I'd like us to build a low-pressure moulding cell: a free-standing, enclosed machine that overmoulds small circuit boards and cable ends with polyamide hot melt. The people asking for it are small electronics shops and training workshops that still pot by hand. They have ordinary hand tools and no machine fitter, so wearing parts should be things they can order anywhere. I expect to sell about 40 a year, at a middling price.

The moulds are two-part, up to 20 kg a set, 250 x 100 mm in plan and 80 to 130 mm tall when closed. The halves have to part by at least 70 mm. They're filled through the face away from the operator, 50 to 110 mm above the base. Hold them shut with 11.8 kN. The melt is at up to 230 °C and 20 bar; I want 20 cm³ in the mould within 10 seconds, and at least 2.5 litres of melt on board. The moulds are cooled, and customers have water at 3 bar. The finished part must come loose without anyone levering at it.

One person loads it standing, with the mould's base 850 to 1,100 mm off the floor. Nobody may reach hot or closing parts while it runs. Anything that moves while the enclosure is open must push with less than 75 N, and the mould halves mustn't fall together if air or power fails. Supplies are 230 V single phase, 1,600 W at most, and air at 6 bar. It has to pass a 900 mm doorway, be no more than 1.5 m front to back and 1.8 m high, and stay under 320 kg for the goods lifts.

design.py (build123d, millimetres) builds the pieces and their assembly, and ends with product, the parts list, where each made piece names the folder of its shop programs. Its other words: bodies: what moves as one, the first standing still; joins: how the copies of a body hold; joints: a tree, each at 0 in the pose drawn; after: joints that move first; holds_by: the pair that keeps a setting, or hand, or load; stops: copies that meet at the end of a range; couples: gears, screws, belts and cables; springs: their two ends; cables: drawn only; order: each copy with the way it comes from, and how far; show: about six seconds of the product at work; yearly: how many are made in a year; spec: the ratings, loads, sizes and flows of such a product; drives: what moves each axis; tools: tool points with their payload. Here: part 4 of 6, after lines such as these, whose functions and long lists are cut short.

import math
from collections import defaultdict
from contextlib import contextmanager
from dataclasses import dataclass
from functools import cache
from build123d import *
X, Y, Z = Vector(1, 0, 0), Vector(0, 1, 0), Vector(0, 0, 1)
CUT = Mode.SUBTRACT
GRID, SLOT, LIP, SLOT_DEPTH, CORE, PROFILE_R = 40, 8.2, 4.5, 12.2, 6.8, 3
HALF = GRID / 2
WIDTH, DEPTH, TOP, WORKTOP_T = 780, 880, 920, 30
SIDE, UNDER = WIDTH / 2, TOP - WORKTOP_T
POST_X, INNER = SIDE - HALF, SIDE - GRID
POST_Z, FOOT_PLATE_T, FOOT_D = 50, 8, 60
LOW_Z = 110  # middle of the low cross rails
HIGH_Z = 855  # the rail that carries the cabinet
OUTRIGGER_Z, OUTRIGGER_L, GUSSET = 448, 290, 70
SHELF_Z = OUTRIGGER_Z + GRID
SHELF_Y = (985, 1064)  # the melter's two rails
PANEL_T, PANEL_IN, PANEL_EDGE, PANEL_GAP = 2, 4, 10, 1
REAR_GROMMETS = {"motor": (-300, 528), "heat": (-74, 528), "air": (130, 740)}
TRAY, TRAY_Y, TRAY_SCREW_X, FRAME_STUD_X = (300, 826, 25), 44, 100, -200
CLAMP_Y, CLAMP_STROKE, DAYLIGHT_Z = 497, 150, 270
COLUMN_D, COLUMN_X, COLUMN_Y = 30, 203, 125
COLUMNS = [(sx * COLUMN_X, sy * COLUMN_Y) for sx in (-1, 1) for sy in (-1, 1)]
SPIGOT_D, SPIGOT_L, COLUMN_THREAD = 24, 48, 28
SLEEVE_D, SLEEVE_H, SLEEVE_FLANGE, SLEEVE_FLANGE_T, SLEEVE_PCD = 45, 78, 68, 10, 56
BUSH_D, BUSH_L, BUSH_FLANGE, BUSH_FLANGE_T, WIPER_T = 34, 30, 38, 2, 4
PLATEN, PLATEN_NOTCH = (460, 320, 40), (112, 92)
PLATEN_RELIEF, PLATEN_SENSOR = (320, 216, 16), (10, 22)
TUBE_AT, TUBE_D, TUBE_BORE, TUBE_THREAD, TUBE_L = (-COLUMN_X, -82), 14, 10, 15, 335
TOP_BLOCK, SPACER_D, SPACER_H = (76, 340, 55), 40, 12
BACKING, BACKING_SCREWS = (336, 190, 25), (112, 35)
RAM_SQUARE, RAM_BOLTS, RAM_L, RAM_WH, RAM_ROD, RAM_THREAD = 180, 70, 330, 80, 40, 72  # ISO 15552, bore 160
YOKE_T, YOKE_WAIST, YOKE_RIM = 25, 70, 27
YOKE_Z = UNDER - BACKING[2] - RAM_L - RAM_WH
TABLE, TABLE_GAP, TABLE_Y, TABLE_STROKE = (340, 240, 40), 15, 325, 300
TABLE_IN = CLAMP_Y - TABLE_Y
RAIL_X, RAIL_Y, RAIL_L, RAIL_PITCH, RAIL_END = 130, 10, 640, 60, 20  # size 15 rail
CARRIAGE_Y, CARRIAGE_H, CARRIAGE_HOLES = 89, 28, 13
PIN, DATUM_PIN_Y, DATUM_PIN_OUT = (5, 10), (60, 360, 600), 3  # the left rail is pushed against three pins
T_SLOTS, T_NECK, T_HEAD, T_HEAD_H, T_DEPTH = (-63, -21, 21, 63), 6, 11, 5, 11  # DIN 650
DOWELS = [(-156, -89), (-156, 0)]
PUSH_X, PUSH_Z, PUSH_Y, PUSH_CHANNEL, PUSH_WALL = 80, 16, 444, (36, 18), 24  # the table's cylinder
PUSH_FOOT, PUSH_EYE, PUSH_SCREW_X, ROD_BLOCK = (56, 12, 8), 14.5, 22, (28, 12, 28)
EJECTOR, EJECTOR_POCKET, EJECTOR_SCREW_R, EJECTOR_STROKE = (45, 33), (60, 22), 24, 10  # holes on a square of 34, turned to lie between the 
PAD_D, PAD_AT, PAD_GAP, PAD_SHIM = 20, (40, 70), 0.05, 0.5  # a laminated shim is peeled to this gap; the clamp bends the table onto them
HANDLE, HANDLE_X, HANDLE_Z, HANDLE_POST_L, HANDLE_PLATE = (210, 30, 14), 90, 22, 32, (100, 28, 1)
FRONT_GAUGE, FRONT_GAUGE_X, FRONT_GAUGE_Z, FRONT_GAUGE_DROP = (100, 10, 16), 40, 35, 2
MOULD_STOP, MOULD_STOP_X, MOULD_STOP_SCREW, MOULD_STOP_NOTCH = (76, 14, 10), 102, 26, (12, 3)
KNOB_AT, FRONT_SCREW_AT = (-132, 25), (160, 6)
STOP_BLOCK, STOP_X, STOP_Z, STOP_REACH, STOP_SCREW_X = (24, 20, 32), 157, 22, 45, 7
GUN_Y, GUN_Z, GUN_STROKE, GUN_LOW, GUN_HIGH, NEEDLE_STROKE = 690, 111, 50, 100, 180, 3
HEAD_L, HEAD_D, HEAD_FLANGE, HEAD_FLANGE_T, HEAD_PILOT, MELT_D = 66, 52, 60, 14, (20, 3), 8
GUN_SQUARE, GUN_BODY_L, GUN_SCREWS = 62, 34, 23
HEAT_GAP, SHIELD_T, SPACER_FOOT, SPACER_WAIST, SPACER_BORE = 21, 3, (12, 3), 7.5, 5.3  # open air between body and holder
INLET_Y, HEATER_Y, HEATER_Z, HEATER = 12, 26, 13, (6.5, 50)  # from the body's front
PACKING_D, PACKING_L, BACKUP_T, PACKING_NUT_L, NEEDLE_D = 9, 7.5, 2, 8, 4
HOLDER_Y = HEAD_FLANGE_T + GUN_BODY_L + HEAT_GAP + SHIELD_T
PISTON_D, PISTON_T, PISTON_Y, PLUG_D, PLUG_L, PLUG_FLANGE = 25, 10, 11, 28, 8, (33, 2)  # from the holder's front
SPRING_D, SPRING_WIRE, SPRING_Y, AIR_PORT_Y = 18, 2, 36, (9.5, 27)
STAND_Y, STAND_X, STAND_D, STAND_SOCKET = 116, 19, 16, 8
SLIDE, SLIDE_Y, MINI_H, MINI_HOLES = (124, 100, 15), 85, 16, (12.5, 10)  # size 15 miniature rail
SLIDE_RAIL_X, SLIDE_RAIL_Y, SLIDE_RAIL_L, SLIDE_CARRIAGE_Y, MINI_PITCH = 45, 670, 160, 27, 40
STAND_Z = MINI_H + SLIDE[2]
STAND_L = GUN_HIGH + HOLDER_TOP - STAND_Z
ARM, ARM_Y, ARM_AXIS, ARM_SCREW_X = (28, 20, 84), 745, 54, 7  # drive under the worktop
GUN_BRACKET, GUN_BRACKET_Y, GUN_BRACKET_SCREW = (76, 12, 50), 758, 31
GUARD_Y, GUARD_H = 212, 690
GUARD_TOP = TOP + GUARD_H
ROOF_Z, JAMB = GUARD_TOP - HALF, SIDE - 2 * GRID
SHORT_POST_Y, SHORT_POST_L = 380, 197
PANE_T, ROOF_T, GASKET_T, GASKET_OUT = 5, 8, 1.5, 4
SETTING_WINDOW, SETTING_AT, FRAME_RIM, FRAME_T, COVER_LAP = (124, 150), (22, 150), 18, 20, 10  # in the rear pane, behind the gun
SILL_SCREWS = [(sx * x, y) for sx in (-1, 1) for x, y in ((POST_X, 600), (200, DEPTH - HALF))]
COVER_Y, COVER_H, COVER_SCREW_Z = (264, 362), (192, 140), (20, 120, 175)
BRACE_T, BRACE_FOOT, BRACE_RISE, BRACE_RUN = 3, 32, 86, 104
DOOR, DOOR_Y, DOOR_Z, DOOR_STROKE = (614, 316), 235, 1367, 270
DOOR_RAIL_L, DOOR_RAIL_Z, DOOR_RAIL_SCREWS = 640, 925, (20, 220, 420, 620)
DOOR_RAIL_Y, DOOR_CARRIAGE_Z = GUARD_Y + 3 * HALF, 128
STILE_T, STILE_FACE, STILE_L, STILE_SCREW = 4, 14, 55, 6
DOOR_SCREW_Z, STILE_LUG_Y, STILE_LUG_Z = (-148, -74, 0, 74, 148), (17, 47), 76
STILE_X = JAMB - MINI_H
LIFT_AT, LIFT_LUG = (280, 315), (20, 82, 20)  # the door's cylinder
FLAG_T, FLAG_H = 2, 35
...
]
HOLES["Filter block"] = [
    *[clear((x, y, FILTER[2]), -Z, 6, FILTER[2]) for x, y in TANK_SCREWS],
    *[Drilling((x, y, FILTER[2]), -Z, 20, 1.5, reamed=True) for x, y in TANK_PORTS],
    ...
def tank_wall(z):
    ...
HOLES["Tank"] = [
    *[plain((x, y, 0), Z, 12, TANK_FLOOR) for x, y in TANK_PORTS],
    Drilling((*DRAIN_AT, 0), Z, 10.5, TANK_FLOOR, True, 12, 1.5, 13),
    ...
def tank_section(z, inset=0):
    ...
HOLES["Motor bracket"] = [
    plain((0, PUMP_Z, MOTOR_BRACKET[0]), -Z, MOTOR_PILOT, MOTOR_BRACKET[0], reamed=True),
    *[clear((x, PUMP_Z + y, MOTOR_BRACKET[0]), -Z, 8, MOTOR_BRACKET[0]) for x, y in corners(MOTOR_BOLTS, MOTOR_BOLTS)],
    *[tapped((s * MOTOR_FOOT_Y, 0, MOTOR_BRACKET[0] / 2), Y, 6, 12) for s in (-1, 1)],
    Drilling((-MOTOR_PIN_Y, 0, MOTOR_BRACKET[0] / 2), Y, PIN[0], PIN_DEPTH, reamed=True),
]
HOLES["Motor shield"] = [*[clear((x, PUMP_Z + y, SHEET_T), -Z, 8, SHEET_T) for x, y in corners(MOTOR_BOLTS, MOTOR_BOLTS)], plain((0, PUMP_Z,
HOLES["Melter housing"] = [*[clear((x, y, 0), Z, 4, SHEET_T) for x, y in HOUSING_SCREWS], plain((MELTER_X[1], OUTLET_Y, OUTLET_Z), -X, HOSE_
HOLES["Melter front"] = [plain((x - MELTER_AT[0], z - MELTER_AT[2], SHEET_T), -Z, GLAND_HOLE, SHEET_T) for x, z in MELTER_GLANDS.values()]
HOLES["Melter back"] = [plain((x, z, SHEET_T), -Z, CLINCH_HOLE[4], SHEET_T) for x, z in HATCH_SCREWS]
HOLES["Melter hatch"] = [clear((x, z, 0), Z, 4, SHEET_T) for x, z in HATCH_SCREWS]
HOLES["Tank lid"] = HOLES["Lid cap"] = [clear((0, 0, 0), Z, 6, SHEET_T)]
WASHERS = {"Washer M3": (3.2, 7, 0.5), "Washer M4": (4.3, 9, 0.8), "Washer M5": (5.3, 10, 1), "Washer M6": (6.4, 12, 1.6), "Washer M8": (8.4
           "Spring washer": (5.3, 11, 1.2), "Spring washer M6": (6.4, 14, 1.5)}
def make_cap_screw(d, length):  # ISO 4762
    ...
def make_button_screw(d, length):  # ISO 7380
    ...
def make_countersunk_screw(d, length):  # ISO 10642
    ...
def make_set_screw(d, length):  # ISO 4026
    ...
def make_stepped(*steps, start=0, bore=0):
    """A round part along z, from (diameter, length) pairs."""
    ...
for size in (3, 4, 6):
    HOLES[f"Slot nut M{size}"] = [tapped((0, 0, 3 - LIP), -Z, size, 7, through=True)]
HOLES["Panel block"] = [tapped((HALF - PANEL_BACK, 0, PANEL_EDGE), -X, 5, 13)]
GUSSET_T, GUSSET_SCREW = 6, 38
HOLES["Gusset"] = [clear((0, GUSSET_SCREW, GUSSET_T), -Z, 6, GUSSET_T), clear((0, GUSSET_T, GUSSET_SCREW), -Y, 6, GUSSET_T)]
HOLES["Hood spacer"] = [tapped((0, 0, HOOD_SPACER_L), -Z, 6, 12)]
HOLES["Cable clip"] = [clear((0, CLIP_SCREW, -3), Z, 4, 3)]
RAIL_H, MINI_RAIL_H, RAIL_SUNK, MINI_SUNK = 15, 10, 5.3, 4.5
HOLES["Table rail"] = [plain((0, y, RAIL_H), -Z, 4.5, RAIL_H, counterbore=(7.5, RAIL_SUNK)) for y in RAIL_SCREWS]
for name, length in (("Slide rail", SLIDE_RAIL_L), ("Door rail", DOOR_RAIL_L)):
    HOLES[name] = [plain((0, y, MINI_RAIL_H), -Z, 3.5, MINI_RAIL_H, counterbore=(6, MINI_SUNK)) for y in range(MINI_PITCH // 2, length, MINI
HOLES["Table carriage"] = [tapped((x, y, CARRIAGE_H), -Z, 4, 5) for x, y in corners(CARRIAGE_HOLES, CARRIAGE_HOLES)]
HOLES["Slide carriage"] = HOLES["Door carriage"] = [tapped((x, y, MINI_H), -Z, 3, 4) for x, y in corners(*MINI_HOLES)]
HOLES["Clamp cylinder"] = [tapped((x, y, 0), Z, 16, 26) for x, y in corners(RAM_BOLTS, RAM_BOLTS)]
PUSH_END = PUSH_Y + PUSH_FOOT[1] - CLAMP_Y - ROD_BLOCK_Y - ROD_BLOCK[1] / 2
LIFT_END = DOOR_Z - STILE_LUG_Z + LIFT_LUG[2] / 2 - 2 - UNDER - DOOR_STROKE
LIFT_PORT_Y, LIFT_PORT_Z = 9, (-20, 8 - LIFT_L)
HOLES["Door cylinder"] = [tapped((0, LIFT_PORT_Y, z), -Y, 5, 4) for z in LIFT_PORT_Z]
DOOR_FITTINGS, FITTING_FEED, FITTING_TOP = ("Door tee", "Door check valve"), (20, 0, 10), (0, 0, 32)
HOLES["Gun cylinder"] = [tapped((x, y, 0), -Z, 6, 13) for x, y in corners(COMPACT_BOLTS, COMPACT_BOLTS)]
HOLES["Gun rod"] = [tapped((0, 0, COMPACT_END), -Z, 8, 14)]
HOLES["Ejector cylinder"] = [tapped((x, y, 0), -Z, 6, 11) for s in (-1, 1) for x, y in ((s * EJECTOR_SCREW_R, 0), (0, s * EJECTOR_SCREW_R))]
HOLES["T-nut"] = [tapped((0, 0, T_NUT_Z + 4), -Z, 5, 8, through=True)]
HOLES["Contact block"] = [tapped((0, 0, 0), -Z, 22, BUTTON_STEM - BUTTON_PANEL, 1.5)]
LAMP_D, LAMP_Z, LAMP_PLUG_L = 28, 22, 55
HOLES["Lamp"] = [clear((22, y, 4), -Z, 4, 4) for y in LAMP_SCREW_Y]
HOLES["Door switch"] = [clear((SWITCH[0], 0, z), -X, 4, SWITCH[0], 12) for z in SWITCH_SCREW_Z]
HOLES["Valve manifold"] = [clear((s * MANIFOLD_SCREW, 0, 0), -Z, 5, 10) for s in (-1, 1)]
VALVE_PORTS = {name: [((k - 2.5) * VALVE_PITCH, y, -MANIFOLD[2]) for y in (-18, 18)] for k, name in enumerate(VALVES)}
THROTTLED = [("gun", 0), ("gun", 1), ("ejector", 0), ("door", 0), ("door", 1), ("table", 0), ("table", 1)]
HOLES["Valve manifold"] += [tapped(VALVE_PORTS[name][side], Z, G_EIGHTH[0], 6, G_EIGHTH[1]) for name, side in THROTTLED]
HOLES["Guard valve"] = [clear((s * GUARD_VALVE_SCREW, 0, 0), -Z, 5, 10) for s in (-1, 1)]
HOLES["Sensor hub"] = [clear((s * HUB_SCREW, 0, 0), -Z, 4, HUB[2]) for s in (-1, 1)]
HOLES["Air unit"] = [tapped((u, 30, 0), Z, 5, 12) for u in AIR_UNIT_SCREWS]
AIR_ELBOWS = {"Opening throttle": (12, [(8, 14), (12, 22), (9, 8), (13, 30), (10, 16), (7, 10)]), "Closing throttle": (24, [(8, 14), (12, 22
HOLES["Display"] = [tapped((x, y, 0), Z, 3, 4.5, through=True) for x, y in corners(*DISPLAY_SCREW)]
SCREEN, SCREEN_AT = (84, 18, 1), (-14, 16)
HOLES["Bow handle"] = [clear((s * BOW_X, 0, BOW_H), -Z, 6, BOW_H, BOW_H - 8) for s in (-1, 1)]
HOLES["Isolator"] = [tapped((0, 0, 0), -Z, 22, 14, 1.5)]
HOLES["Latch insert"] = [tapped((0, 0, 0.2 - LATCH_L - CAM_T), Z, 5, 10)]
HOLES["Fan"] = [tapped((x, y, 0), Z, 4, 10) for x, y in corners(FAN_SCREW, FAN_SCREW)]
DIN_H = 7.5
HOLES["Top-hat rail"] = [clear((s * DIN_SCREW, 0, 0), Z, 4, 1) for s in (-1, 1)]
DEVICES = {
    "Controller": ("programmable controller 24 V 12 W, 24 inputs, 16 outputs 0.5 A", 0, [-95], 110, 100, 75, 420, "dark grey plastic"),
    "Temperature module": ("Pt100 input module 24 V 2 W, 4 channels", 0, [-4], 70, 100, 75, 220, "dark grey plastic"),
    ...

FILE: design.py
def make_device(name):
    """A housing that clips on a top-hat rail, whose brim is on z = 0."""
    w, h, d = DEVICES[name][3:6]
    half = [(17.5, 0), (17.5, -1), (15.5, -1), (15.5, -3.5), (h / 2, -3.5), (h / 2, d - 18), (h / 2 - 8, d - 18), (h / 2 - 8, d)]
    with BuildPart() as device:
        prism(half + [(-u, v) for u, v in half[::-1]], Plane.YZ.offset(-w / 2), w)
    return device.part


# ---------------------------------------------------------------- bought parts of the melter; z runs along the pump's shaft
PUMP_SHAFT, MOTOR_SHAFT, COUPLING = (12, 30), (15, 44), (40, 56)
SHAFT_KEYS = {12: (4, 1.5), 15: (5, 2)}  # DIN 6885: the key's width, and how far it stands out of the shaft
HOLES["Gear pump"] = [*[clear((x, y, PUMP[1]), -Z, 6, PUMP[1]) for x, y in corners(PUMP_SCREWS, PUMP_SCREWS)], *[Drilling((0, s * PUMP_PORT, 0), Z, GALLERY, 10) for s in (-1, 1)]]
HOLES["Gear pump"] += [Drilling((s * PUMP_SCREWS, 0, 0), Z, PIN[0], PIN[1] / 2 + 1) for s in (-1, 1)]


def make_gear_pump():
    with BuildPart() as pump:
        prism(oblong(PUMP[0], PUMP[0], 5), Plane.XY, PUMP[1])
        prism(hexagon(17), Plane((PUMP[0] / 2, 0, PUMP[1] / 2), z_dir=X), 12)  # the cap of its relief valve
        boss((0, 0, PUMP[1]), -Z, PUMP_SHAFT[0] + 0.06, 26, CUT)
        boss((0, 0, 14), Z, 22, 12, CUT)
        drill(HOLES["Gear pump"])
    return pump.part


def make_drive_shaft(d, length, root, inner):
    """It starts with a collar inside its housing; the end has its key."""
    with BuildPart() as shaft:
        add(make_stepped((inner, 11.9), (d, root + length - 11.9), start=-root))
        block(-SHAFT_KEYS[d][0] / 2, SHAFT_KEYS[d][0] / 2, 0, d / 2 + SHAFT_KEYS[d][1], length - 23, length - 1)
    return shaft.part


MOTOR_L, MOTOR_BOX = 222, (-REAR_GROMMETS["motor"][1] + MELTER_AT[2] + PUMP_Z, 70, REAR_GROMMETS["motor"][0] - MELTER_AT[0] - MOTOR_X)
HOLES["Gearmotor"] = [tapped((x, y, 0), -Z, 8, 16) for x, y in corners(MOTOR_BOLTS, MOTOR_BOLTS)]

def make_gearmotor():
    with BuildPart() as motor:
        prism(oblong(MOTOR_SQUARE, MOTOR_SQUARE, 8), Plane.XY, -82)
        add(make_stepped((96, 34), (102, MOTOR_L - 35), (MOTOR_PILOT - 0.04, 6), start=-MOTOR_L))
        block(-MOTOR_BOX[1], -30, -MOTOR_BOX[0] - 16, 24, MOTOR_BOX[2] - 14, MOTOR_BOX[2] + 50)  # terminal box
        boss((0, 0, 5), -Z, MOTOR_SHAFT[0] + 0.06, 45, CUT)
        boss((0, 0, -40), Z, 30, 12, CUT)
        drill(HOLES["Gearmotor"])
    return motor.part


COUPLING_SCREW = 16
HOLES["Coupling"] = [tapped((0, COUPLING[0] / 2, s * COUPLING_SCREW), -Y, 6, COUPLING[0] / 2 - 3, through=True) for s in (-1, 1)]


def make_coupling():
    d, length = COUPLING
    with BuildPart() as coupling:
        add(make_stepped((d, length / 2 - 6), (d - 3, 12), (d, length / 2 - 6), start=-length / 2))
        for s, (shaft, _) in ((1, PUMP_SHAFT), (-1, MOTOR_SHAFT)):
            wide, proud = SHAFT_KEYS[shaft]
            boss((0, 0, s), Z * s, shaft, length / 2, CUT)
            block(-wide / 2, wide / 2, 0, shaft / 2 + proud + 0.3, s, s * length / 2, CUT)
        drill(HOLES["Coupling"])
    return coupling.part


CARTRIDGE_THREAD, CARTRIDGE_BORE, CROWN = 12, 9, (20, 24)


def make_cartridge(name):
    """Head and thread, a neck that stands free in the side chamber, and a nose whose ring seals in the land."""
    nose = CHAMBER_L[name] + LAND_L - 1
    with BuildPart() as cartridge:
        add(make_stepped((LAND_D, LAND_L - 1), (12, CHAMBER_L[name] - CARTRIDGE_THREAD), (18, CARTRIDGE_THREAD), start=-nose))
        prism(hexagon(24), Plane.XY, 8)
    return cartridge.part


def make_filter():
    """A hollow cage, open at its nose."""
    nose = CHAMBER_L["Filter"] + LAND_L - 1
    with BuildPart() as cage:
        add(make_cartridge("Filter"))
        boss((0, 0, -nose), Z, CARTRIDGE_BORE, nose - CARTRIDGE_THREAD - 2, CUT)
        with Locations(*[Pos(0, 0, -z) * Rot(0, 0, turn) * Rot(90, 0, 0) for z in range(CARTRIDGE_THREAD + 6, CHAMBER_L["Filter"] - 3, 8) for turn in (0, 90)]):
            Cylinder(2.5, CHAMBER_D, mode=CUT)
    return cage.part


def make_bypass_valve():
    """Air in its crown loads a poppet between the nose port and the side ports."""
    nose = CHAMBER_L["Bypass valve"] + LAND_L - 1
    with BuildPart() as valve:
        add(make_cartridge("Bypass valve"))
        boss((0, 0, 0), Z, *CROWN)
        boss((0, 0, -nose), Z, 6, LAND_L, CUT)
        with Locations(*[Pos(0, 0, RETURN_Y - FILTER[1] / 2) * Rot(0, 0, turn) * Rot(90, 0, 0) for turn in (0, 90)]):
            Cylinder(2, CHAMBER_D, mode=CUT)
    return valve.part


def make_drain_cock():
    """Shut; its spout reaches down through the base."""
    with BuildPart() as cock:
        add(make_stepped((12, 10), (20, 34), (12, STILT_H + FILTER[2] + MELTER_BASE_T + 6 - 34), start=-10))
        boss((0, 0, 40), Z, 8, STILT_H + FILTER[2], CUT)
        boss((0, 0, 18), -Y, 8, 20)
        block(-16, 16, -24, -20, 13, 23)
    return cock.part


def make_rim_gasket():
    """Drawn free; between the tank's rim and the housing it is squeezed by 30 %."""
    gap = MELTER_H - SHEET_T - STILT_H - FILTER[2] - TANK[2]
    seat = Pos(0, 0, (gap - RIM_GASKET) / 2)
    with BuildPart() as gasket:
        extrude(seat * tank_section(TANK[2]), amount=RIM_GASKET, dir=Z)
        extrude(seat * tank_section(TANK[2], RIM_GASKET), amount=RIM_GASKET, dir=Z, mode=CUT)
    return gasket.part


def make_lid_felt():
    with BuildPart() as felt:
        prism(oblong(LID_CAP[0] - 8, LID_CAP[1] - 8), Plane.XY, STILT_H)
        boss((0, 0, 0), Z, STILT_D, STILT_H, CUT)
    return felt.part


JACKET_Z, JACKET_T = (36, TANK[2]), 14


def make_jacket():
    rows = [(2 * tank_wall(z), 2 * tank_wall(z) - TANK[0] + TANK[1], TANK_R + tank_wall(z) - TANK[0] / 2) for z in JACKET_Z]
    with BuildPart() as jacket:
        extrude(Pos(0, 0, JACKET_Z[0]) * shape(oblong(rows[1][0] + 2 * JACKET_T, rows[1][1] + 2 * JACKET_T, TANK_R + JACKET_T)), amount=JACKET_Z[1] - JACKET_Z[0], dir=Z)
        extrude(Pos(0, 0, JACKET_Z[0]) * shape(oblong(*rows[0])), amount=JACKET_Z[1] - JACKET_Z[0], dir=Z, taper=-TANK_DRAFT, mode=CUT)
    return jacket.part


def make_knob(d, high, size, holes=(), stud=0):
    with BuildPart() as knob:
        turned([(0, 0), (size, 0), (size, high / 3), (d / 2, high / 2, 1), (d / 2, high, 2), (0, high)])
        if stud:
            boss((0, 0, 0), -Z, size, stud)
        if holes:
            drill(holes)
    return knob.part


HOLES["Lid knob"] = [tapped((0, 0, 0), Z, 6, 12)]


# ---------------------------------------------------------------- where everything stands, in the order of assembly
PLACES, BODIES, JOINS, STANDARD, STEPS = defaultdict(list), defaultdict(list, frame=[]), [], {}, [[]]
SCREWS = {"Cap": ("ISO4762", make_cap_screw), "Button": ("ISO7380", make_button_screw), "Countersunk": ("ISO10642", make_countersunk_screw), "Set": ("ISO4026", make_set_screw)}

# Screws and threaded stems that move or shake (table, door, clamp, gun, motor, hinge pins) go in with thread locker; hot ones with the grade for 230 C.


def put(name, place, body="frame"):
    PLACES[name].append(place)
    BODIES[body].append(f"{name}-{len(PLACES[name])}")
    return BODIES[body][-1]


def fit(copies, toward=None, travel=0, **more):
    """A step of the order: the copies come from that side."""
    STEPS[-1].append({"put": [copies] if isinstance(copies, str) else list(copies), **({"from": list(toward), "travel": travel} if travel else {}), **more})
    return copies


def mount(name, place, travel, body="frame", toward=None):
    return fit(put(name, place, body), way(place, Z) if toward is None else toward, travel)


@contextmanager
def group(name, toward=None, travel=0, **more):
    STEPS.append([])
    yield
    steps = STEPS.pop()
    STEPS[-1].append({"group": name, "steps": steps})
    fit("@" + name, toward, travel, **more)


def screws(kind, d, length, spots, toward, body="frame", sunk=0, **more):
    name = f"{kind} screw M{d}x{length}"
    STANDARD[name] = f"{SCREWS[kind][0]} M{d}x{length}"
    return fit([put(name, stand(at, toward), body) for at in spots], toward, 0 if "path" in more else length + sunk + 2, **more)


def screws_in(name, place, kind, d, length, pick=slice(None), body="frame", back=False, **more):
    """Screws in a piece's own holes: on the side that they were drilled from, or on the back."""
    holes = HOLES[name][pick]
    seats = [Vector(h.at) + h.along * (h.depth if back else h.counterbore[1] if h.counterbore else 0) for h in holes]
    return screws(kind, d, length, [point(place, *seat) for seat in seats], way(place, holes[0].along * (1 if back else -1)), body, sum(holes[0].counterbore[1:]), **more)


def washers(name, place, holes, body="frame"):
    fit([put(name, place * stand(h.at, -h.along), body) for h in holes], way(place, -holes[0].along), 6)
    return place * Pos(holes[0].along * -WASHERS[name][2])


def rail_screws(name, place, d, length, unit, reach):
    """The carriages are pushed aside from the screws that lie under them."""
    carriages = {copy: PLACES[copy.split("-")[0]][int(copy.split("-")[1]) - 1].position.Y for copy in unit[1:]}
    for k, h in enumerate(HOLES[name]):
        shift = min((s for s in range(-60, 61, 5) if all(abs(y + s - point(place, *h.at).Y) > reach for y in carriages.values())), key=abs)
        screws_in(name, place, "Cap", d, length, slice(k, k + 1), **({"aside": {copy: [0, shift, 0] for copy in carriages}} if shift else {}))


def slot_nuts(size, spots, out, along):
    for at in spots:
        fit(put(f"Slot nut M{size}", stand(at, out, along.cross(out))), out, 12, turn={"at": list(at), "axis": list(out), "angle": 90})


def connectors(name, place):
    """Button screws in the tapped cores; their heads go behind the lips of the next profile's slot."""
    for end in PROFILES[name][2]:
        out = Z * (2 * end - 1)
        screws("Button", 8, 20, [point(place, x, y, end * PROFILES[name][1] + out.Z * LIP) for x, y in cores(*PROFILES[name][0])], way(place, out))


def rail(name, at, along, toward, travel, block_out=None, carries=None):
    place = stand(at, along, {(1, 0, 0): Y, (0, 1, 0): -X, (0, 0, 1): X}[tuple(along)])
    with group(f"{name.lower()} {len(PLACES[name]) + 1}", toward, travel):
        copy = fit(put(name, place))
        if block_out is not None:
            panel_blocks(copy, [point(place, 0, PROFILES[name][0][1] * HALF, PROFILES[name][1] / 2)], Z, block_out, along, PROFILES[name][1] / 2 + 20)
        connectors(name, place)
        if carries:
            carries()
    return copy


def panel_blocks(profile, spots, up, out, toward, travel):
    for copy in fit([put("Panel block", stand(at, up, out)) for at in spots], toward, travel):
        JOINS.append([copy, profile, "clamp"])


def with_nut(name, place, nut, thick, travel, body="frame", also=()):
    """A part that goes through a panel from outside, and its nut."""
    fit([put(name, place, body), *[put(n, place * p, b) for n, p, b in also]], way(place, Z), travel)
    mount(nut, place * Pos(0, 0, -thick) * Rot(180, 0, 0), travel, body)


# Base frame
POSTS = {}
for s, hand in ((1, "right"), (-1, "left")):
    with group(f"{hand} frame", *((Z, 130) if s < 0 else ())):
        POSTS[s, 0] = fit(put("Front post", Pos(s * POST_X, GRID, POST_Z)))
        rail("Side rail", (s * POST_X, 2 * GRID, LOW_Z + HALF), Y, -Z, 130, X * s)
        POSTS[s, 1] = mount("Rear post", Pos(s * POST_X, DEPTH - GRID, POST_Z), 130)
        rail("Outrigger", (s * POST_X, DEPTH, OUTRIGGER_Z), Y, Z, UNDER - OUTRIGGER_Z + 50)
    if s > 0:
        for y, out in ((HALF, -Y), (3 * HALF, None), (DEPTH - HALF, Y)):
            rail("Cross rail", (-INNER, y, LOW_Z), X, -Z, 90, out)
rail("Cross rail", (-INNER, 3 * HALF, HIGH_Z), X, Z, 60)
for y in SHELF_Y:
    rail("Cross rail", (-INNER, y, OUTRIGGER_Z + HALF), X, Y, DEPTH + OUTRIGGER_L - y + 30)
BASE_FLOOR = Pos(0, 0, LOW_Z - HALF - PANEL_T)
for x, y in BASE_FLOOR_SCREWS:
    slot_nuts(6, [(x, y, LOW_Z - HALF)], -Z, Y if abs(x) == POST_X else X)
mount("Base floor", BASE_FLOOR, 40, toward=-Z)
screws_in("Base floor", BASE_FLOOR, "Button", 6, 12)
for (s, end), post in POSTS.items():
    back = Y * (2 * end - 1)
    middle = Vector(s * POST_X, GRID + end * (DEPTH - 2 * GRID), 0)
    for kind, face, up, out in (("front", middle - X * s * HALF + back * HALF, X * -s, back), ("side", middle - back * GRID, -back, X * s)):
        panel_blocks(post, [face + Z * v for _, v in panel_screws(kind)[:3]], up, out, Z, UNDER - LOW_Z)
    plate = stand(middle + Z * POST_Z, -Z, X)
    mount("Foot plate", plate, 20)
    screws_in("Foot plate", plate, "Countersunk", 8, 25, slice(1, 3))
    with group(f"foot {len(PLACES['Levelling foot']) + 1}", -Z, 40):
        fit(put("Levelling foot", Pos(middle)))
        mount("Foot nut", Pos(middle + Z * (POST_Z - FOOT_PLATE_T - 6)), 45)
for s in (-1, 1):
    corner = Pos(s * POST_X, DEPTH, SHELF_Z)
    slot_nuts(6, [point(corner, 0, GUSSET_SCREW, 0)], Z, Y)
    slot_nuts(6, [point(corner, 0, 0, GUSSET_SCREW)], Y, Z)
    mount("Gusset", corner, 30, toward=Y + Z)
    screws_in("Gusset", corner, "Cap", 6, 16, slice(0, 1))
    screws_in("Gusset", corner, "Cap", 6, 16, slice(1, 2))
    angle = Pos(s * CABINET_X, 2 * GRID, ANGLE_MID) * Rot(0, 90 - 90 * s, 0)
    slot_nuts(6, [point(angle, *h.at) for h in HOLES["Cabinet angle"][::2]], Y, X)
    mount("Cabinet angle", angle, 60, toward=Y)
    screws_in("Cabinet angle", angle, "Button", 6, 14, slice(0, None, 2), back=True)
TRAY_PLACE, FRAME_STUD = Pos(0, TRAY_Y, LOW_Z + HALF), Pos(FRAME_STUD_X, DEPTH - HALF, LOW_Z + HALF)
slot_nuts(6, [*[point(TRAY_PLACE, *h.at[:2], 0) for h in HOLES["Cable tray"]], FRAME_STUD.position], Z, X)
mount("Cable tray", TRAY_PLACE, 40)
screws_in("Cable tray", TRAY_PLACE, "Button", 6, 12)
mount("Frame earth stud", FRAME_STUD, 15)

# Worktop with clamp, table and gun
WORKTOP = Pos(0, 0, TOP)
TABLE_PLACE = Pos(0, TABLE_Y, TOP + TABLE_GAP)
GUN = stand((0, GUN_Y, TOP + GUN_Z), -Y, X)
HOLDER = GUN * Pos(0, 0, -HOLDER_Y)
SLIDE_PLACE = Pos(0, GUN_Y + SLIDE_Y, TOP + MINI_H)
STAND_FOOT = Vector(0, GUN_Y + STAND_Y, TOP + STAND_Z)
RAM = stand((0, CLAMP_Y, UNDER - BACKING[2]), -Z, X)
PUSH = stand((PUSH_X, PUSH_Y + PUSH_FOOT[1], TOP + PUSH_Z), -Y, X)
ADVANCE = stand((0, GUN_BRACKET_Y + GUN_BRACKET[1], TOP - ARM_AXIS), -Y, X)
EJECT = TABLE_PLACE * Pos(0, 0, EJECTOR_POCKET[1])
MANIFOLD_PLACE, GUARD_VALVE_PLACE, HUB_PLACE, LIFT = [Pos(*at, UNDER) for at in (MANIFOLD_AT, GUARD_VALVE_AT, HUB_AT, LIFT_AT)]
GUN_BODY = GUN * Pos(0, 0, -HEAD_FLANGE_T - GUN_BODY_L)

GUN_COVER = GUN_BODY * stand(GUN_CUT_OUT, -X, Z)
PLATEN_Z = TOP + DAYLIGHT_Z
TOP_BLOCKS = [Pos(s * COLUMN_X, CLAMP_Y, PLATEN_Z + PLATEN[2] + SPACER_H) for s in (-1, 1)]


def build_clamp():
    for k, (x, y) in enumerate(COLUMNS):
        seat = Pos(x, CLAMP_Y + y, UNDER)
        with group(f"sleeve {k + 1}", -Z, SLEEVE_TOP + 5):
            sleeve = fit(put("Sleeve", seat))
            JOINS.append([mount("Column bush", seat * Pos(0, 0, -SLEEVE_FLANGE_T), 35, toward=-Z), sleeve, "press"])
            JOINS.append([mount("Column bush", seat * Pos(0, 0, SLEEVE_RECESS) * Rot(180, 0, 0), 40, toward=Z), sleeve, "press"])
            JOINS.append([mount("Wiper", seat * Pos(0, 0, SLEEVE_TOP - WIPER_T), 10), sleeve, "press"])
        screws_in("Sleeve", seat, "Cap", 6, 20)
    backing = Pos(0, CLAMP_Y, UNDER - BACKING[2])
    with group("clamp cylinder", -Z, 50):
        fit([put("Clamp cylinder", RAM), put("Clamp rod", RAM, "clamp")])
        mount("Backing plate", backing, 30)
        screws_in("Backing plate", backing, "Cap", 16, 30, slice(0, 4))
    screws_in("Backing plate", backing, "Cap", 10, 40, slice(4, 8), back=True)
    yoke = Pos(0, CLAMP_Y, YOKE_Z - YOKE_T)
    mount("Yoke", yoke, RAM_THREAD + 5, "clamp", -Z)
    mount("Rod nut", yoke * Rot(180, 0, 0), RAM_THREAD, "clamp")
    fit([put("Column", Pos(x, CLAMP_Y + y, PLATEN_Z), "clamp") for x, y in COLUMNS], Z, TOP + SLEEVE_H - YOKE_Z + 10)
    screws_in("Yoke", yoke, "Cap", 12, 50, slice(1, 5), "clamp", True)


def build_platen():
    platen = Pos(0, CLAMP_Y, PLATEN_Z)
    JOINS.append([mount("Tube guide", platen * stand((*TUBE_AT, GUIDE_OUT[2][1] - DAYLIGHT_Z), -Z), 35, toward=Z), "Worktop-1", "glue"])  # retaining compound
    mount("Platen", platen, SPIGOT_L + 5, "clamp")
    mount("Cable tube", platen * Pos(*TUBE_AT, 0), TUBE_L + 10, "clamp", -Z)
    mount("Platen sensor", platen * Pos(*PLATEN_SENSOR, PLATEN_WEB), 12, "clamp")
    screws_in("Platen", platen, "Button", 6, 12, slice(-1, None), "clamp")
    fit([put("Column spacer", platen * Pos(x, y, PLATEN[2]), "clamp") for x, y in COLUMNS], Z, 15)
    for place in TOP_BLOCKS:
        mount("Top block", place, 20, "clamp")
        screws_in("Top block", place, "Cap", 12, 70, slice(0, 2), "clamp")


def build_table():
    for at in DATUM_PINS:
        JOINS.append([mount("Pin", Pos(*at, TOP + DATUM_PIN_OUT - PIN[1]), 15), "Worktop-1", "press"])
    for s in (-1, 1):
        place = Pos(s * RAIL_X, RAIL_Y, TOP)
        unit = fit([put("Table rail", place), *[put("Table carriage", Pos(s * RAIL_X, TABLE_Y + v * CARRIAGE_Y, TOP), "table") for v in (-1, 1)]], Z, 40)
        rail_screws("Table rail", place, 4, 20, unit, 36)
    pads = [Vector(x, CLAMP_Y + y, TOP + PAD_SHIM) for x, y in corners(*PAD_AT)]
    fit([put("Pad shim", Pos(at - Z * PAD_SHIM)) for at in pads], Z, 30)
    fit([put("Pad", Pos(at)) for at in pads], Z, 30)
    screws("Cap", 6, 20, [at + Z * PAD_IN[1][1] for at in pads], Z)
    foot = PUSH * Pos(0, -PUSH_Z, 0)
    with group("table cylinder", Z, 40):
        fit([put("Table cylinder", PUSH), put("Table rod", PUSH * Pos(0, 0, TABLE_IN), "table")])
        mount("Cylinder foot", foot, TABLE_IN + 55)
        mount("Cylinder nut", PUSH * Pos(0, 0, PUSH_FOOT[1]), TABLE_IN + 45)
        eye = PUSH * Pos(0, 0, TABLE_IN + PUSH_END)
        washer = eye * Pos(0, 0, -WASHERS["Washer M8"][2])
        mount("Table rod nut", washer * Pos(0, 0, -4), 25, "table")
        mount("Washer M8", washer, 25, "table")
        mount("Rod block", eye, 25, "table")
        mount("Rod bush", eye * Pos(0, 0, ROD_BUSH_L) * Rot(180, 0, 0), 25, "table", -Y)
    screws_in("Cylinder foot", foot, "Cap", 5, 18, slice(1, 3), back=True)
    front = TABLE_PLACE * Pos(0, -TABLE[1] / 2, 0)
    with group("table", Z, 70):
        table = fit(put("Table", TABLE_PLACE, "table"))
        fit([put("Ejector cylinder", EJECT, "table"), put("Ejector rod", EJECT, "ejector")], -Z, 45)
        screws_in("Table", TABLE_PLACE, "Cap", 6, 20, slice(18, 20), "table")
        for h in WATER_PASSAGES:
            mount(f"Water plug M{h.d + 2}", TABLE_PLACE * stand(h.at, -h.along), 15, "table")
        for at in WATER_PORTS:
            mount("Water elbow", TABLE_PLACE * stand(at, -Z, Y), 10, "table")
        screws_in("Table", TABLE_PLACE, "Button", 4, 8, slice(-1, None), "table")
        for x, y in DOWELS:
            JOINS.append([mount("Dowel", TABLE_PLACE * Pos(x, y, TABLE[2] - 12), 15, "table"), table, "press"])
        stop = TABLE_PLACE * Pos(MOULD_STOP_X, T_SLOTS[-1], TABLE[2])
        fit([put("T-nut", stop * Pos(s * MOULD_STOP_SCREW, 0, 0), "table") for s in (-1, 1)], X, 110)
        mount("Mould stop", stop, 20, "table")
        screws_in("Mould stop", stop, "Cap", 5, 16, body="table")
        gauge = front * stand((0, 0, FRONT_GAUGE_Z), -Y, X)
        mount("Front gauge", gauge, 20, "table")
        screws_in("Front gauge", gauge, "Cap", 4, 16, body="table")
        mount("Buffer", front * stand((KNOB_AT[0], 0, KNOB_AT[1]), -Y), 15, "table")
        fit([put("Handle post", front * stand((s * HANDLE_X, 0, HANDLE_Z), -Y), "table") for s in (-1, 1)], -Y, 20)
        handle = front * stand((0, -HANDLE_POST_L, HANDLE_Z), -Y, X)
        bar = mount("Handle bar", handle, 20, "table")
        screws_in("Handle bar", handle, "Cap", 6, 50, body="table")
        JOINS.append([mount("Handle plate", handle * Pos(0, 0, HANDLE[2]), 10, "table"), bar, "glue"])
    screws_in("Table", TABLE_PLACE, "Cap", 4, 25, slice(0, 18), "table")
    for (x, y, toward), name in zip(STOPS, ("Shock absorber", "Shock absorber", "Table switch")):
        place = stand(Vector(x, y, TOP) - toward * STOP_BLOCK[1] / 2, toward, Z.cross(toward))
        with group(f"stop {len(PLACES['Stop block']) + 1}", Z, 45):
            fit(put("Stop block", place))
            with group(f"{name.lower()} {len(PLACES[name]) + 1}", toward, 45):
                fit(put(name, place * Pos(0, STOP_Z, STOP_BLOCK[1] / 2)))
                mount("Stop nut", place * Pos(0, STOP_Z, STOP_BLOCK[1]), 50, toward=-toward)
        screws("Cap", 4, 40, [(x + s * STOP_SCREW_X, y, UNDER) for s in (-1, 1)], -Z)

def build_gun():
    body, piston = GUN_BODY, HOLDER * Pos(0, 0, -PISTON_Y - PISTON_T)
    plug = HOLDER * Rot(180, 0, 0)
    fit(put("Gun holder", HOLDER, "gun"))
    mount("Needle spring", HOLDER * Pos(0, 0, -SPRING_Y), 35, "gun")
    with group("needle", -Y, 30):
        fit(put("Piston", piston, "needle"))
        fit(put("Piston seal", piston * Pos(0, 0, PISTON_T / 2), "needle"), in_place="opened")  # stretched over into its groove
        mount("Needle", piston * Pos(0, 0, PISTON_T), 10, "needle")
    with group("plug", -Y, NEEDLE_L):
        fit(put("Cylinder plug", plug, "gun"))
        fit(put("Plug seal", plug * Pos(0, 0, PLUG_SEAL), "gun"), in_place="opened")  # stretched over into its groove
        mount("Needle seal", plug * Pos(0, 0, PLUG_RECESS[1] / 2), 6, "gun", -Y)
    mount("Heat shield", HOLDER, NEEDLE_L, "gun")
    fit([put("Shield spacer", HOLDER * Pos(x, y, SHIELD_T), "gun") for x, y in GUN_BOLTS], -Y, 10)
    with group("gun body", -Y, NEEDLE_L):
        fit(put("Gun body", body, "gun"))
        for name, z in (("Backup ring", PACKING_L - BACKUP_T), ("Melt seal", PACKING_L / 2), ("Backup ring", 0)):
            mount(name, body * Pos(0, 0, PACKING_NUT_L + z), 20, "gun", Y)
        mount("Packing nut", body, 12, "gun", Y)
        mount("Gallery seal", body * Pos(0, 0, GUN_BODY_L - HEAD_PILOT[1] - 0.65), 10, "gun")
        for h, s in zip(HOLES["Gun body"][-4:], (-1, 1)):
            mount("Gun heater", body * stand(h.at, -X), 55, "gun")
            screws("Set", 4, 8, [point(body, 0, s * (HEATER_Z + HEATER[0] / 2 + 8), h.at[2])], Z * s, "gun", 10)
        mount("Hose elbow", body * stand(HOLES["Gun body"][-6].at, X, -Z), 15, "gun")
        mount("Cut-out", body * stand(GUN_CUT_OUT, -X), 12, "gun")
        screws("Button", 4, 6, [point(body, *GUN_EARTH)], -X, "gun")
        with group("terminal cover", -X, 35):
            fit(put("Terminal cover", GUN_COVER, "gun"))
            mount("Cord elbow", GUN_COVER * stand(CORD_AT, -Y, -Z), 10, "gun")
        screws_in("Terminal cover", GUN_COVER, "Cap", 3, 30, slice(0, 2), "gun")
    mount("Gun head", GUN, 120, "gun")
    fit([put("Spring washer", GUN * Pos(x, y, 0), "gun") for x, y in GUN_BOLTS], -Y, 6)
    screws("Cap", 5, 90, [point(GUN, x, y, WASHERS["Spring washer"][2]) for x, y in GUN_BOLTS], -Y, "gun")  # 3.5 N m; the washers take up the gun's growth with heat
    mount("Nozzle", GUN * Pos(0, 0, HEAD_L), 45, "gun")
    mount("Gun sensor", GUN * stand(SENSOR_AT, -Y), 12, "gun")
    for name, y in zip(AIR_ELBOWS, AIR_PORT_Y):
        mount(name, HOLDER * stand((0, GUN_SQUARE / 2, -y), Y, -X), 10, "gun")
    mount("Parking bracket", HOLDER, 20, "gun", -X)
    screws_in("Parking bracket", HOLDER, "Button", 4, 8, slice(0, 2), "gun", True)
    for at in PARKED:
        with_nut("Water coupling", HOLDER * stand(at, PARK_AXIS), "Thin nut", PARK_T, 10, "gun")


def build_gun_slide():
    for s in (-1, 1):
        place = Pos(s * SLIDE_RAIL_X, SLIDE_RAIL_Y, TOP)
        unit = fit([put("Slide rail", place), *[put("Slide carriage", Pos(s * SLIDE_RAIL_X, GUN_Y + SLIDE_Y + v * SLIDE_CARRIAGE_Y, TOP), "slide") for v in (-1, 1)]], Z, 30)
        rail_screws("Slide rail", place, 3, 12, unit, 25)
    arm = stand((0, ARM_Y + ARM[1] / 2, TOP + MINI_H), -Y, X)
    with group("gun slide", Z, ARM[2]):
        fit(put("Gun slide", SLIDE_PLACE, "slide"))
        mount("Gun arm", arm, 20, "slide", -Z)
        screws_in("Gun slide", SLIDE_PLACE, "Cap", 6, 20, slice(16, 18), "slide")
        fit([put("Stand rod", Pos(STAND_FOOT + X * s * STAND_X), "slide") for s in (-1, 1)], Z, 20)
        screws_in("Gun slide", SLIDE_PLACE, "Cap", 8, 20, slice(18, 20), "slide", True)
        mount("Height screw", Pos(STAND_FOOT), 15, "spindle")
    screws_in("Gun slide", SLIDE_PLACE, "Cap", 3, 12, slice(0, 16), "slide")
    with group("gun", Z, 150):
        build_gun()
    bridge = Pos(STAND_FOOT + Z * STAND_L)
    mount("Bridge", bridge, 30, "slide")
    screws_in("Bridge", bridge, "Button", 8, 25, slice(0, 2), "slide")
    mount("Locking screw", HOLDER * stand((STAND_X, LOCK_Y, HOLDER_STAND - STAND_R), -Z), 12, "gun")
    bracket = ADVANCE * Pos(0, -BRACKET_AXIS, 0)
    with group("gun cylinder", Y, 30):
        fit([put("Gun cylinder", ADVANCE), put("Gun rod", ADVANCE, "slide")])
        mount("Gun bracket", bracket, 20)
        screws_in("Gun bracket", bracket, "Cap", 6, 16, slice(1, 5))
    screws_in("Gun bracket", bracket, "Cap", 6, 60, slice(5, 7), back=True)
    screws_in("Gun arm", arm, "Cap", 8, 30, slice(0, 1), "slide")


with group("worktop", Z, 560):
    fit(put("Worktop", WORKTOP))
    for name, ways in (("Large way grommet", BIG_WAYS), ("Small way grommet", SMALL_WAYS)):
        fit([put(name, Pos(*at, UNDER)) for at in ways.values()], Z, 35)
    for place in LUGS:
        mount("Panel lug", place, 20, toward=-Z)
        screws_in("Panel lug", place, "Cap", 5, 28, slice(1, 2))
    mount("Valve manifold", MANIFOLD_PLACE, 20, toward=-Z)
    screws_in("Valve manifold", MANIFOLD_PLACE, "Cap", 5, 20, slice(0, 2), back=True)
    fit([put("Speed control", MANIFOLD_PLACE * stand(VALVE_PORTS[name][side], -Z, X * (1 - 2 * side))) for name, side in THROTTLED], -Z, 10)
    mount("Guard valve", GUARD_VALVE_PLACE, 20, toward=-Z)
    screws_in("Guard valve", GUARD_VALVE_PLACE, "Cap", 5, 20, back=True)
    mount("Sensor hub", HUB_PLACE, 20, toward=-Z)
    screws_in("Sensor hub", HUB_PLACE, "Cap", 4, 30, back=True)
    for at in CLIPS.values():
        mount("Cable clip", Pos(*at, UNDER), 15, toward=-Z)
        screws_in("Cable clip", Pos(*at, UNDER), "Button", 4, 10)
    build_clamp()
    build_table()
    build_gun_slide()
    build_platen()
    lamp = Pos(LAMP_X, LAMP_Y, TOP)
    fit([put("Lamp", lamp), put("Lamp plug", lamp * stand((0, LAMP_L, LAMP_Z), Y))], Z, 40)
    screws_in("Lamp", lamp, "Cap", 4, 14)
    mount("Start button", Pos(*START_AT, TOP), 25)
    mount("Stop legend", Pos(*STOP_AT, TOP), 10)
    fit([put(name, Pos(*STOP_AT, TOP + z)) for name, z in (("Stop button", 1), ("Stop collar", 10), ("Stop mushroom", 18))], Z, 25)
    fit([put("Contact block", Pos(*at, TOP - BUTTON_PANEL)) for at in (START_AT, STOP_AT)], -Z, 35)
screws_in("Worktop", WORKTOP, "Cap", 8, 35, slice(0, len(POST_CORES)))

# Guard
SWITCH_PLACE = Pos(-INNER, SHORT_POST_Y, SWITCH_Z)
FLAG = Pos(STILE_T - STILE_X, DOOR_Y, DOOR_Z - STILE_LUG_Z)
REAR_PANE = stand((0, DEPTH - HALF + PANE_T / 2, TOP), -Y, X)
WINDOW_FRAME = REAR_PANE * Pos(0, 0, -FRAME_T)
HOSE_COVER = WINDOW_FRAME * Pos(0, GUN_Z, -PANE_T)


def brace_seats(s):
    """Where a brace's two screws go, which way their heads look, and how the slots run: on the side rail and on the post."""
    return [(Vector(s * (INNER + h.at[0]), GUARD_Y + 2 * GRID + h.at[1], ROOF_Z + h.at[2]), Vector(s * h.along.X, h.along.Y, 0), along) for h, along in zip(HOLES["Right brace"], (Y, Z))]


def hang_brace(s):
    at, out, along = brace_seats(s)[0]
    slot_nuts(6, [at], out, along)
    mount("Right brace" if s > 0 else "Left brace", Pos(s * INNER, GUARD_Y + 2 * GRID, ROOF_Z), 20, toward=out)
    screws("Button", 6, 14, [at + out * BRACE_T], out)

with group("guard", Z, 420):
    for s, hand in ((1, "right"), (-1, "left")):
        with group(f"{hand} side of the guard", *((Z, 50) if s < 0 else ())):
            fit(put("Guard front post", Pos(s * INNER, GUARD_Y + GRID, TOP)))
            rail("Guard bar", (s * POST_X, GUARD_Y + 2 * GRID, TOP + SHORT_POST_L + HALF), Y, -Z, SHORT_POST_L + 50)
            rail("Guard short post", (s * POST_X, SHORT_POST_Y, TOP), Z, Y, 50)
            rail("Guard sill", (s * POST_X, SHORT_POST_Y + HALF, TOP + HALF), Y, -Z, 50)
            mount("Guard rear post", Pos(s * POST_X, DEPTH - GRID, TOP), 50)
        if s > 0:
            rail("Cross rail", (-INNER, DEPTH - HALF, TOP + HALF), X, -Z, 50)
    for x, y in SILL_SCREWS:
        slot_nuts(6, [(x, y, TOP)], -Z, Y if abs(x) == POST_X else X)
    for kind, place in [*[("Side", stand((s * POST_X - PANE_T / 2, 0, TOP), X, Y)) for s in (-1, 1)], ("Rear", REAR_PANE)]:
        with group(f"{kind.lower()} pane {len(PLACES[kind + ' pane']) + 1}", Z, GUARD_H):
            fit(put(f"{kind} pane", place))
            fit(put(f"{kind} gasket", place), in_place="wound")  # a strip pushed on round the edge
    mount("Window frame", WINDOW_FRAME, 30, toward=Y)
    screws_in("Rear pane", washers("Washer M5", REAR_PANE, HOLES["Rear pane"]), "Button", 5, 20)
    for s in (-1, 1):
        at, out, along = brace_seats(s)[1]
        slot_nuts(6, [at], out, along)
    with group("roof", Z, 130):
        fit(put("Roof pane", Pos(0, 0, ROOF_Z - ROOF_T / 2)))
        rail("Guard front rail", (-JAMB, GUARD_Y + HALF, ROOF_Z), X, -Y, 20)
        rail("Cross rail", (-INNER, DEPTH - HALF, ROOF_Z), X, Y, 20)
        for s in (-1, 1):
            rail("Guard side rail", (s * POST_X, GUARD_Y + 2 * GRID, ROOF_Z), Y, X * s, 30, carries=lambda: hang_brace(s))
    for s in (1, -1):
        JOINS.append([mount("Post cap", Pos(s * INNER, GUARD_Y + GRID, GUARD_TOP), 15), f"Guard front post-{1 + (s < 0)}", "press"])
        at, out, _ = brace_seats(s)[1]
        screws("Button", 6, 14, [at + out * BRACE_T], out)
        guide = stand((s * JAMB, DOOR_RAIL_Y, DOOR_RAIL_Z), X * -s, Y * -s)
        slot_nuts(3, [point(guide, 0, v, 0) for v in DOOR_RAIL_SCREWS], X * -s, Z)
        fit([put("Door rail", guide), *[put("Door carriage", guide * Pos(0, DOOR_Z + v * DOOR_CARRIAGE_Z - DOOR_RAIL_Z, 0), "door") for v in (-1, 1)]], X * -s, 30)
        screws("Cap", 3, 16, [point(guide, 0, v, MINI_RAIL_H - MINI_SUNK) for v in DOOR_RAIL_SCREWS], X * -s, sunk=MINI_SUNK)
        stile = Pos(s * STILE_X, DOOR_Y, DOOR_Z) * Rot(0, 90 - 90 * s, 0)
        mount("Door stile", stile, 40, "door", X * -s)
        screws_in("Door stile", washers("Washer M3", stile, HOLES["Door stile"][5:13], "door"), "Cap", 3, 8, slice(5, 13), "door")
    lug = Pos(LIFT_AT[0], DOOR_Y, DOOR_Z - STILE_LUG_Z - LIFT_LUG[2] / 2)
    mount("Door lug", lug, 30, "door", -X)
    screws_in("Door lug", washers("Washer M4", lug, HOLES["Door lug"][1:], "door"), "Cap", 4, 25, slice(1, 3), "door")
    with group("door flag", X, 60):
        fit(put("Door flag", FLAG, "door"))
        with_nut("Door magnet", FLAG * stand((*FLAG_TIP, -FLAG_H / 2), -Z), "Magnet nut", FLAG_T, 10, "door")
    screws_in("Door flag", FLAG, "Button", 4, 6, slice(0, 2), "door", True)
    pane = stand((0, DOOR_Y, DOOR_Z), -Y, X)
    mount("Door pane", pane, 40, "door")
    screws_in("Door pane", washers("Washer M4", pane, HOLES["Door pane"], "door"), "Button", 4, 10, body="door")
    pane = stand((0, GUARD_Y, GUARD_TOP), -Y, X)
    for h in HOLES["Front pane"]:
        slot_nuts(6, [point(pane, *h.at[:2], 0)], -Y, Z if h.at[0] else X)
    mount("Front pane", pane, 20)
    screws_in("Front pane", washers("Washer M6", pane, HOLES["Front pane"]), "Button", 6, 16)
    slot_nuts(4, [point(SWITCH_PLACE, 0, 0, z) for z in SWITCH_SCREW_Z], X, Z)
    fit([put("Door switch", SWITCH_PLACE), put("Switch head", SWITCH_PLACE * Pos(SWITCH[0] / 2, 0, SWITCH[2]))], X, 20)
    screws_in("Door switch", SWITCH_PLACE, "Cap", 4, 30, path=[list(X * 120), list(Y * -250)])
    for s in (1, -1):
        blank = stand((s * SIDE - PANEL_T * (s < 0), COVER_Y[0], TOP + 5), X, Y)
        spots = [Vector(s * SIDE, DOOR_RAIL_Y, TOP + 5 + v) for v in COVER_SCREW_Z]
        slot_nuts(4, spots, X * s, Z)
        mount("Side blank", blank, 20, toward=X * s)
        if s > 0:
            mount("Side cover", blank * Pos(0, 0, PANEL_T), 20)
            screws("Button", 4, 14, [at + X * 2 * PANEL_T for at in spots[:2]], X)
        screws("Button", 4, 12, [at + X * s * PANEL_T for at in spots[1 + s:]], X * s)
for size, length, spots in ((8, 45, GUARD_CORES), (6, 40, SILL_SCREWS)):
    for x, y in spots:
        screws("Cap", size, length, [(x, y, UNDER)], -Z)
with group("door cylinder", path=[list(Z * -(LIFT_END + DOOR_STROKE + 5)), list(Y * (DEPTH + GRID - LIFT_AT[1])), list(Z * TOP)]):  # in at the open rear, over the low rail
    fit([put("Door cylinder", LIFT), put("Door rod", LIFT * Pos(0, 0, DOOR_STROKE), "door")])
    mount("Thin nut", Pos(*LIFT_AT, DOOR_Z - STILE_LUG_Z - LIFT_LUG[2] / 2 - 3), 25, "door")
for name, z in zip(DOOR_FITTINGS, LIFT_PORT_Z):
    mount(name, LIFT * stand((0, LIFT_PORT_Y, z), Y, X), 10)

# Front panel and cabinet
PANEL_PLACES = {"Front panel": stand((0, PANEL_BACK, 0), -Y, X), "Right panel": stand((SIDE - PANEL_BACK, DEPTH / 2, 0), X, Y),
                "Left panel": stand((PANEL_BACK - SIDE, DEPTH / 2, 0), -X, -Y), "Rear panel": stand((0, DEPTH - PANEL_BACK, 0), Y, -X)}
mount("Front panel", PANEL_PLACES["Front panel"], 20)
screws_in("Front panel", PANEL_PLACES["Front panel"], "Button", 5, 12, back=True)
INWARD, UPWARD = way(CABINET_PLACE, Y), way(CABINET_PLACE, Z)
DESK = CABINET_PLACE * Pos(0, 0, CONSOLE[2])
FLOOR = CABINET_PLACE * Pos(0, 0, -CABINET_H) * Rot(0, 180, 0)
PLATE = CABINET_PLACE * stand((0, BACKPLATE_Y + BACKPLATE[2], -CABINET_H / 2), -Y, X)
BOARD_PLACE = PLATE * Pos(BOARD_AT[0], BOARD_AT[1] + CABINET_H / 2, BOARD_LIFT)
FAN_PLACE = FLOOR * Pos(*FAN_AT, -SHEET_T) * Rot(0, 180, 0)
FACE = CABINET_PLACE * stand((0, LID_FACE, 0), -Y, X)


def build_backplate():
    plate = fit(put("Backplate", PLATE))
    for h in HOLES["Backplate"][4:-4]:
        JOINS.append([mount("Clinch nut M4", PLATE * stand((*h.at[:2], 0), -Z), 10), plate, "press"])
    for h in HOLES["Backplate"][-4:]:
        JOINS.append([mount("Board standoff", PLATE * Pos(*h.at[:2], 0), 12, toward=INWARD), plate, "press"])
    mount("Valve board", BOARD_PLACE, 20)
    screws_in("Valve board", BOARD_PLACE, "Button", 3, 6, back=True)
    for row, (x, z) in enumerate(DIN_ROWS):
        place = PLATE * Pos(x, z + CABINET_H / 2, BACKPLATE[2])
        top_hat = mount("Top-hat rail", place, 20)
        screws_in("Top-hat rail", place, "Button", 4, 6, back=True)
        devices = [put(name, place * Pos(u, 0, DIN_H)) for name, device in DEVICES.items() if device[1] == row for u in device[2]]
        JOINS.extend([device, top_hat, "clamp"] for device in fit(devices, X, DIN_L + 5))  # each slides on from the rail's right end and is held by its own spring clip


def build_cabinet_door():
    sheet = CABINET_PLACE * stand((0, LID_FACE, -CABINET_H / 2), Y, X)
    door = fit(put("Cabinet door", sheet, "cabinet door"))
    JOINS.append([mount("Steel earth stud", FACE * stand((*DOOR_STUD, -SHEET_T), -Z), 20, "cabinet door"), door, "weld"])
    JOINS.append([mount("Stay stud", FACE * stand((STAY_X, STAY_Z, -SHEET_T), -Z), 20, "cabinet door"), door, "weld"])
    for s in (-1, 1):
        JOINS.append([mount("Clinch nut M6", FACE * stand((s * BOW_X, BOW_Z, -SHEET_T), -Z), 20, "cabinet door"), door, "press"])
    mount("Bow handle", FACE * Pos(0, BOW_Z, 0), 20, "cabinet door")
    screws_in("Bow handle", FACE * Pos(0, BOW_Z, 0), "Cap", 6, 16, body="cabinet door")
    with_knob = FACE * Pos(*ISOLATOR_AT, 0)
    mount("Isolator knob", with_knob, 20, "cabinet door")
    mount("Isolator", with_knob * Pos(0, 0, -SHEET_T), 20, "cabinet door", INWARD)
    for z, body in zip(LATCH_Z, ("upper latch", "lower latch")):
        with_nut("Latch housing", FACE * Pos(LATCH_X, z, 0), "Latch nut", SHEET_T, 35, "cabinet door", [("Latch insert", Pos(), body)])
        cam = FACE * Pos(LATCH_X, z, -LATCH_L - CAM_T)
        mount("Latch cam", cam, 10, body, INWARD)
        screws("Button", 5, 8, [cam.position], INWARD, body)

with group("cabinet", -Y, 260):
    shell = fit(put("Cabinet shell", CABINET_PLACE))
    for h in HOLES["Cabinet shell"][:4]:
        JOINS.append([mount("Clinch nut M6", CABINET_PLACE * stand(Vector(h.at) + h.along * SHEET_T, h.along), 60), shell, "press"])
    for h in HOLES["Cabinet shell"][4:8]:
        JOINS.append([mount("Plate standoff", CABINET_PLACE * stand(h.at, h.along), 20, toward=INWARD), shell, "press"])
    JOINS.append([mount("Steel earth stud", CABINET_PLACE * stand((SHELL_STUD[0], CABINET_D - SHEET_T, SHELL_STUD[1]), -Y), 20), shell, "weld"])
    JOINS.append([mount("Cabinet top", CABINET_PLACE, 30), shell, "weld"])  # TIG, stitched, ground flush
    JOINS.append([mount("Cabinet floor", FLOOR, 30), shell, "weld"])
    JOINS.append([mount("Stay stud", CABINET_PLACE * Pos(STAY_X, STAY_Y, SHEET_T - CABINET_H), 20), "Cabinet floor-1", "weld"])
    fit([put("Hinge block", CABINET_PLACE * Pos(0, 0, z - HINGE_H / 2)) for z in HINGE_Z], -INWARD, 20)
    for pick, s in ((slice(8, 10), -1), (slice(10, 12), 1)):
        screws_in("Cabinet shell", CABINET_PLACE, "Button", 4, 10, pick, back=True, path=[list(INWARD * 30), list(X * -60 + UPWARD * s * 40), list(INWARD * -90)])
    for z in (LID_TOP - SHEET_T / 2, LID_TOP - LID[1] + SHEET_T / 2):
        JOINS.append([mount("Door bumper", CABINET_PLACE * stand((RIM / 2 - CABINET_X, 0, z), -Y), 10), shell, "glue"])
    for x in GLAND_X:
        with_nut("Gland", FLOOR * Pos(x, GLAND_Y, 0), "Gland nut", SHEET_T, 12)
    mount("Fan", FAN_PLACE, 80)
    screws_in("Cabinet floor", FLOOR, "Button", 4, 10, slice(-4, None))
    mount("Console plate", CABINET_PLACE, 20)
    display = DESK * Pos(*DISPLAY_AT, 0)
    fit([put("Display", display), put("Screen", display * Pos(*SCREEN_AT, DISPLAY[2] - SCREEN[2]))], UPWARD, 40)
    screws("Button", 3, 6, [point(CABINET_PLACE, x, y, -SHEET_T) for x, y in DISPLAY_SCREWS], -UPWARD, path=[list(UPWARD * -50), list(X * 30), list(INWARD * -120)])
    grip = SHEET_T + CONSOLE[2]
    for x, colour in zip(BUTTON_X, ("Green", "Red", "Blue")):
        with_nut(f"{colour} button", DESK * Pos(x, BUTTON_Y, 0), "Ring nut", grip, 35, also=[(f"{colour} lens", Pos(0, 0, 5), "frame")])
    with_nut("Key switch", DESK * Pos(*KEY_AT, 0), "Ring nut", grip, 35, also=[("Keys", Pos(0, 0, 6), "frame")])
    with_nut("Toggle", DESK * Pos(*TOGGLE_AT, 0), "Ring nut", grip, 80)
    with group("backplate", -INWARD, CABINET_D):
        build_backplate()
    screws_in("Backplate", PLATE, "Button", 6, 12, slice(0, 4))
    with group("cabinet door", path=[list(X * 22), list(INWARD * -70)]):
        build_cabinet_door()
    mount("Hinge pin", CABINET_PLACE * Pos(*PIVOT, HINGE_Z[0] + HINGE_H / 2), 15)
    mount("Hinge pin", CABINET_PLACE * stand((*PIVOT, HINGE_Z[1] - HINGE_H / 2), -Z), 15)
screws("Button", 6, 12, [point(CABINET_PLACE, *p) + X * math.copysign(ANGLE_T, p.X) for p in CABINET_BOLTS[:2]], -X)
screws("Button", 6, 12, [point(CABINET_PLACE, *p) + X * math.copysign(ANGLE_T, p.X) for p in CABINET_BOLTS[2:]], X)

# The other panels, the air unit and the spacers of its hood
REAR_FACE = DEPTH - PANEL_IN
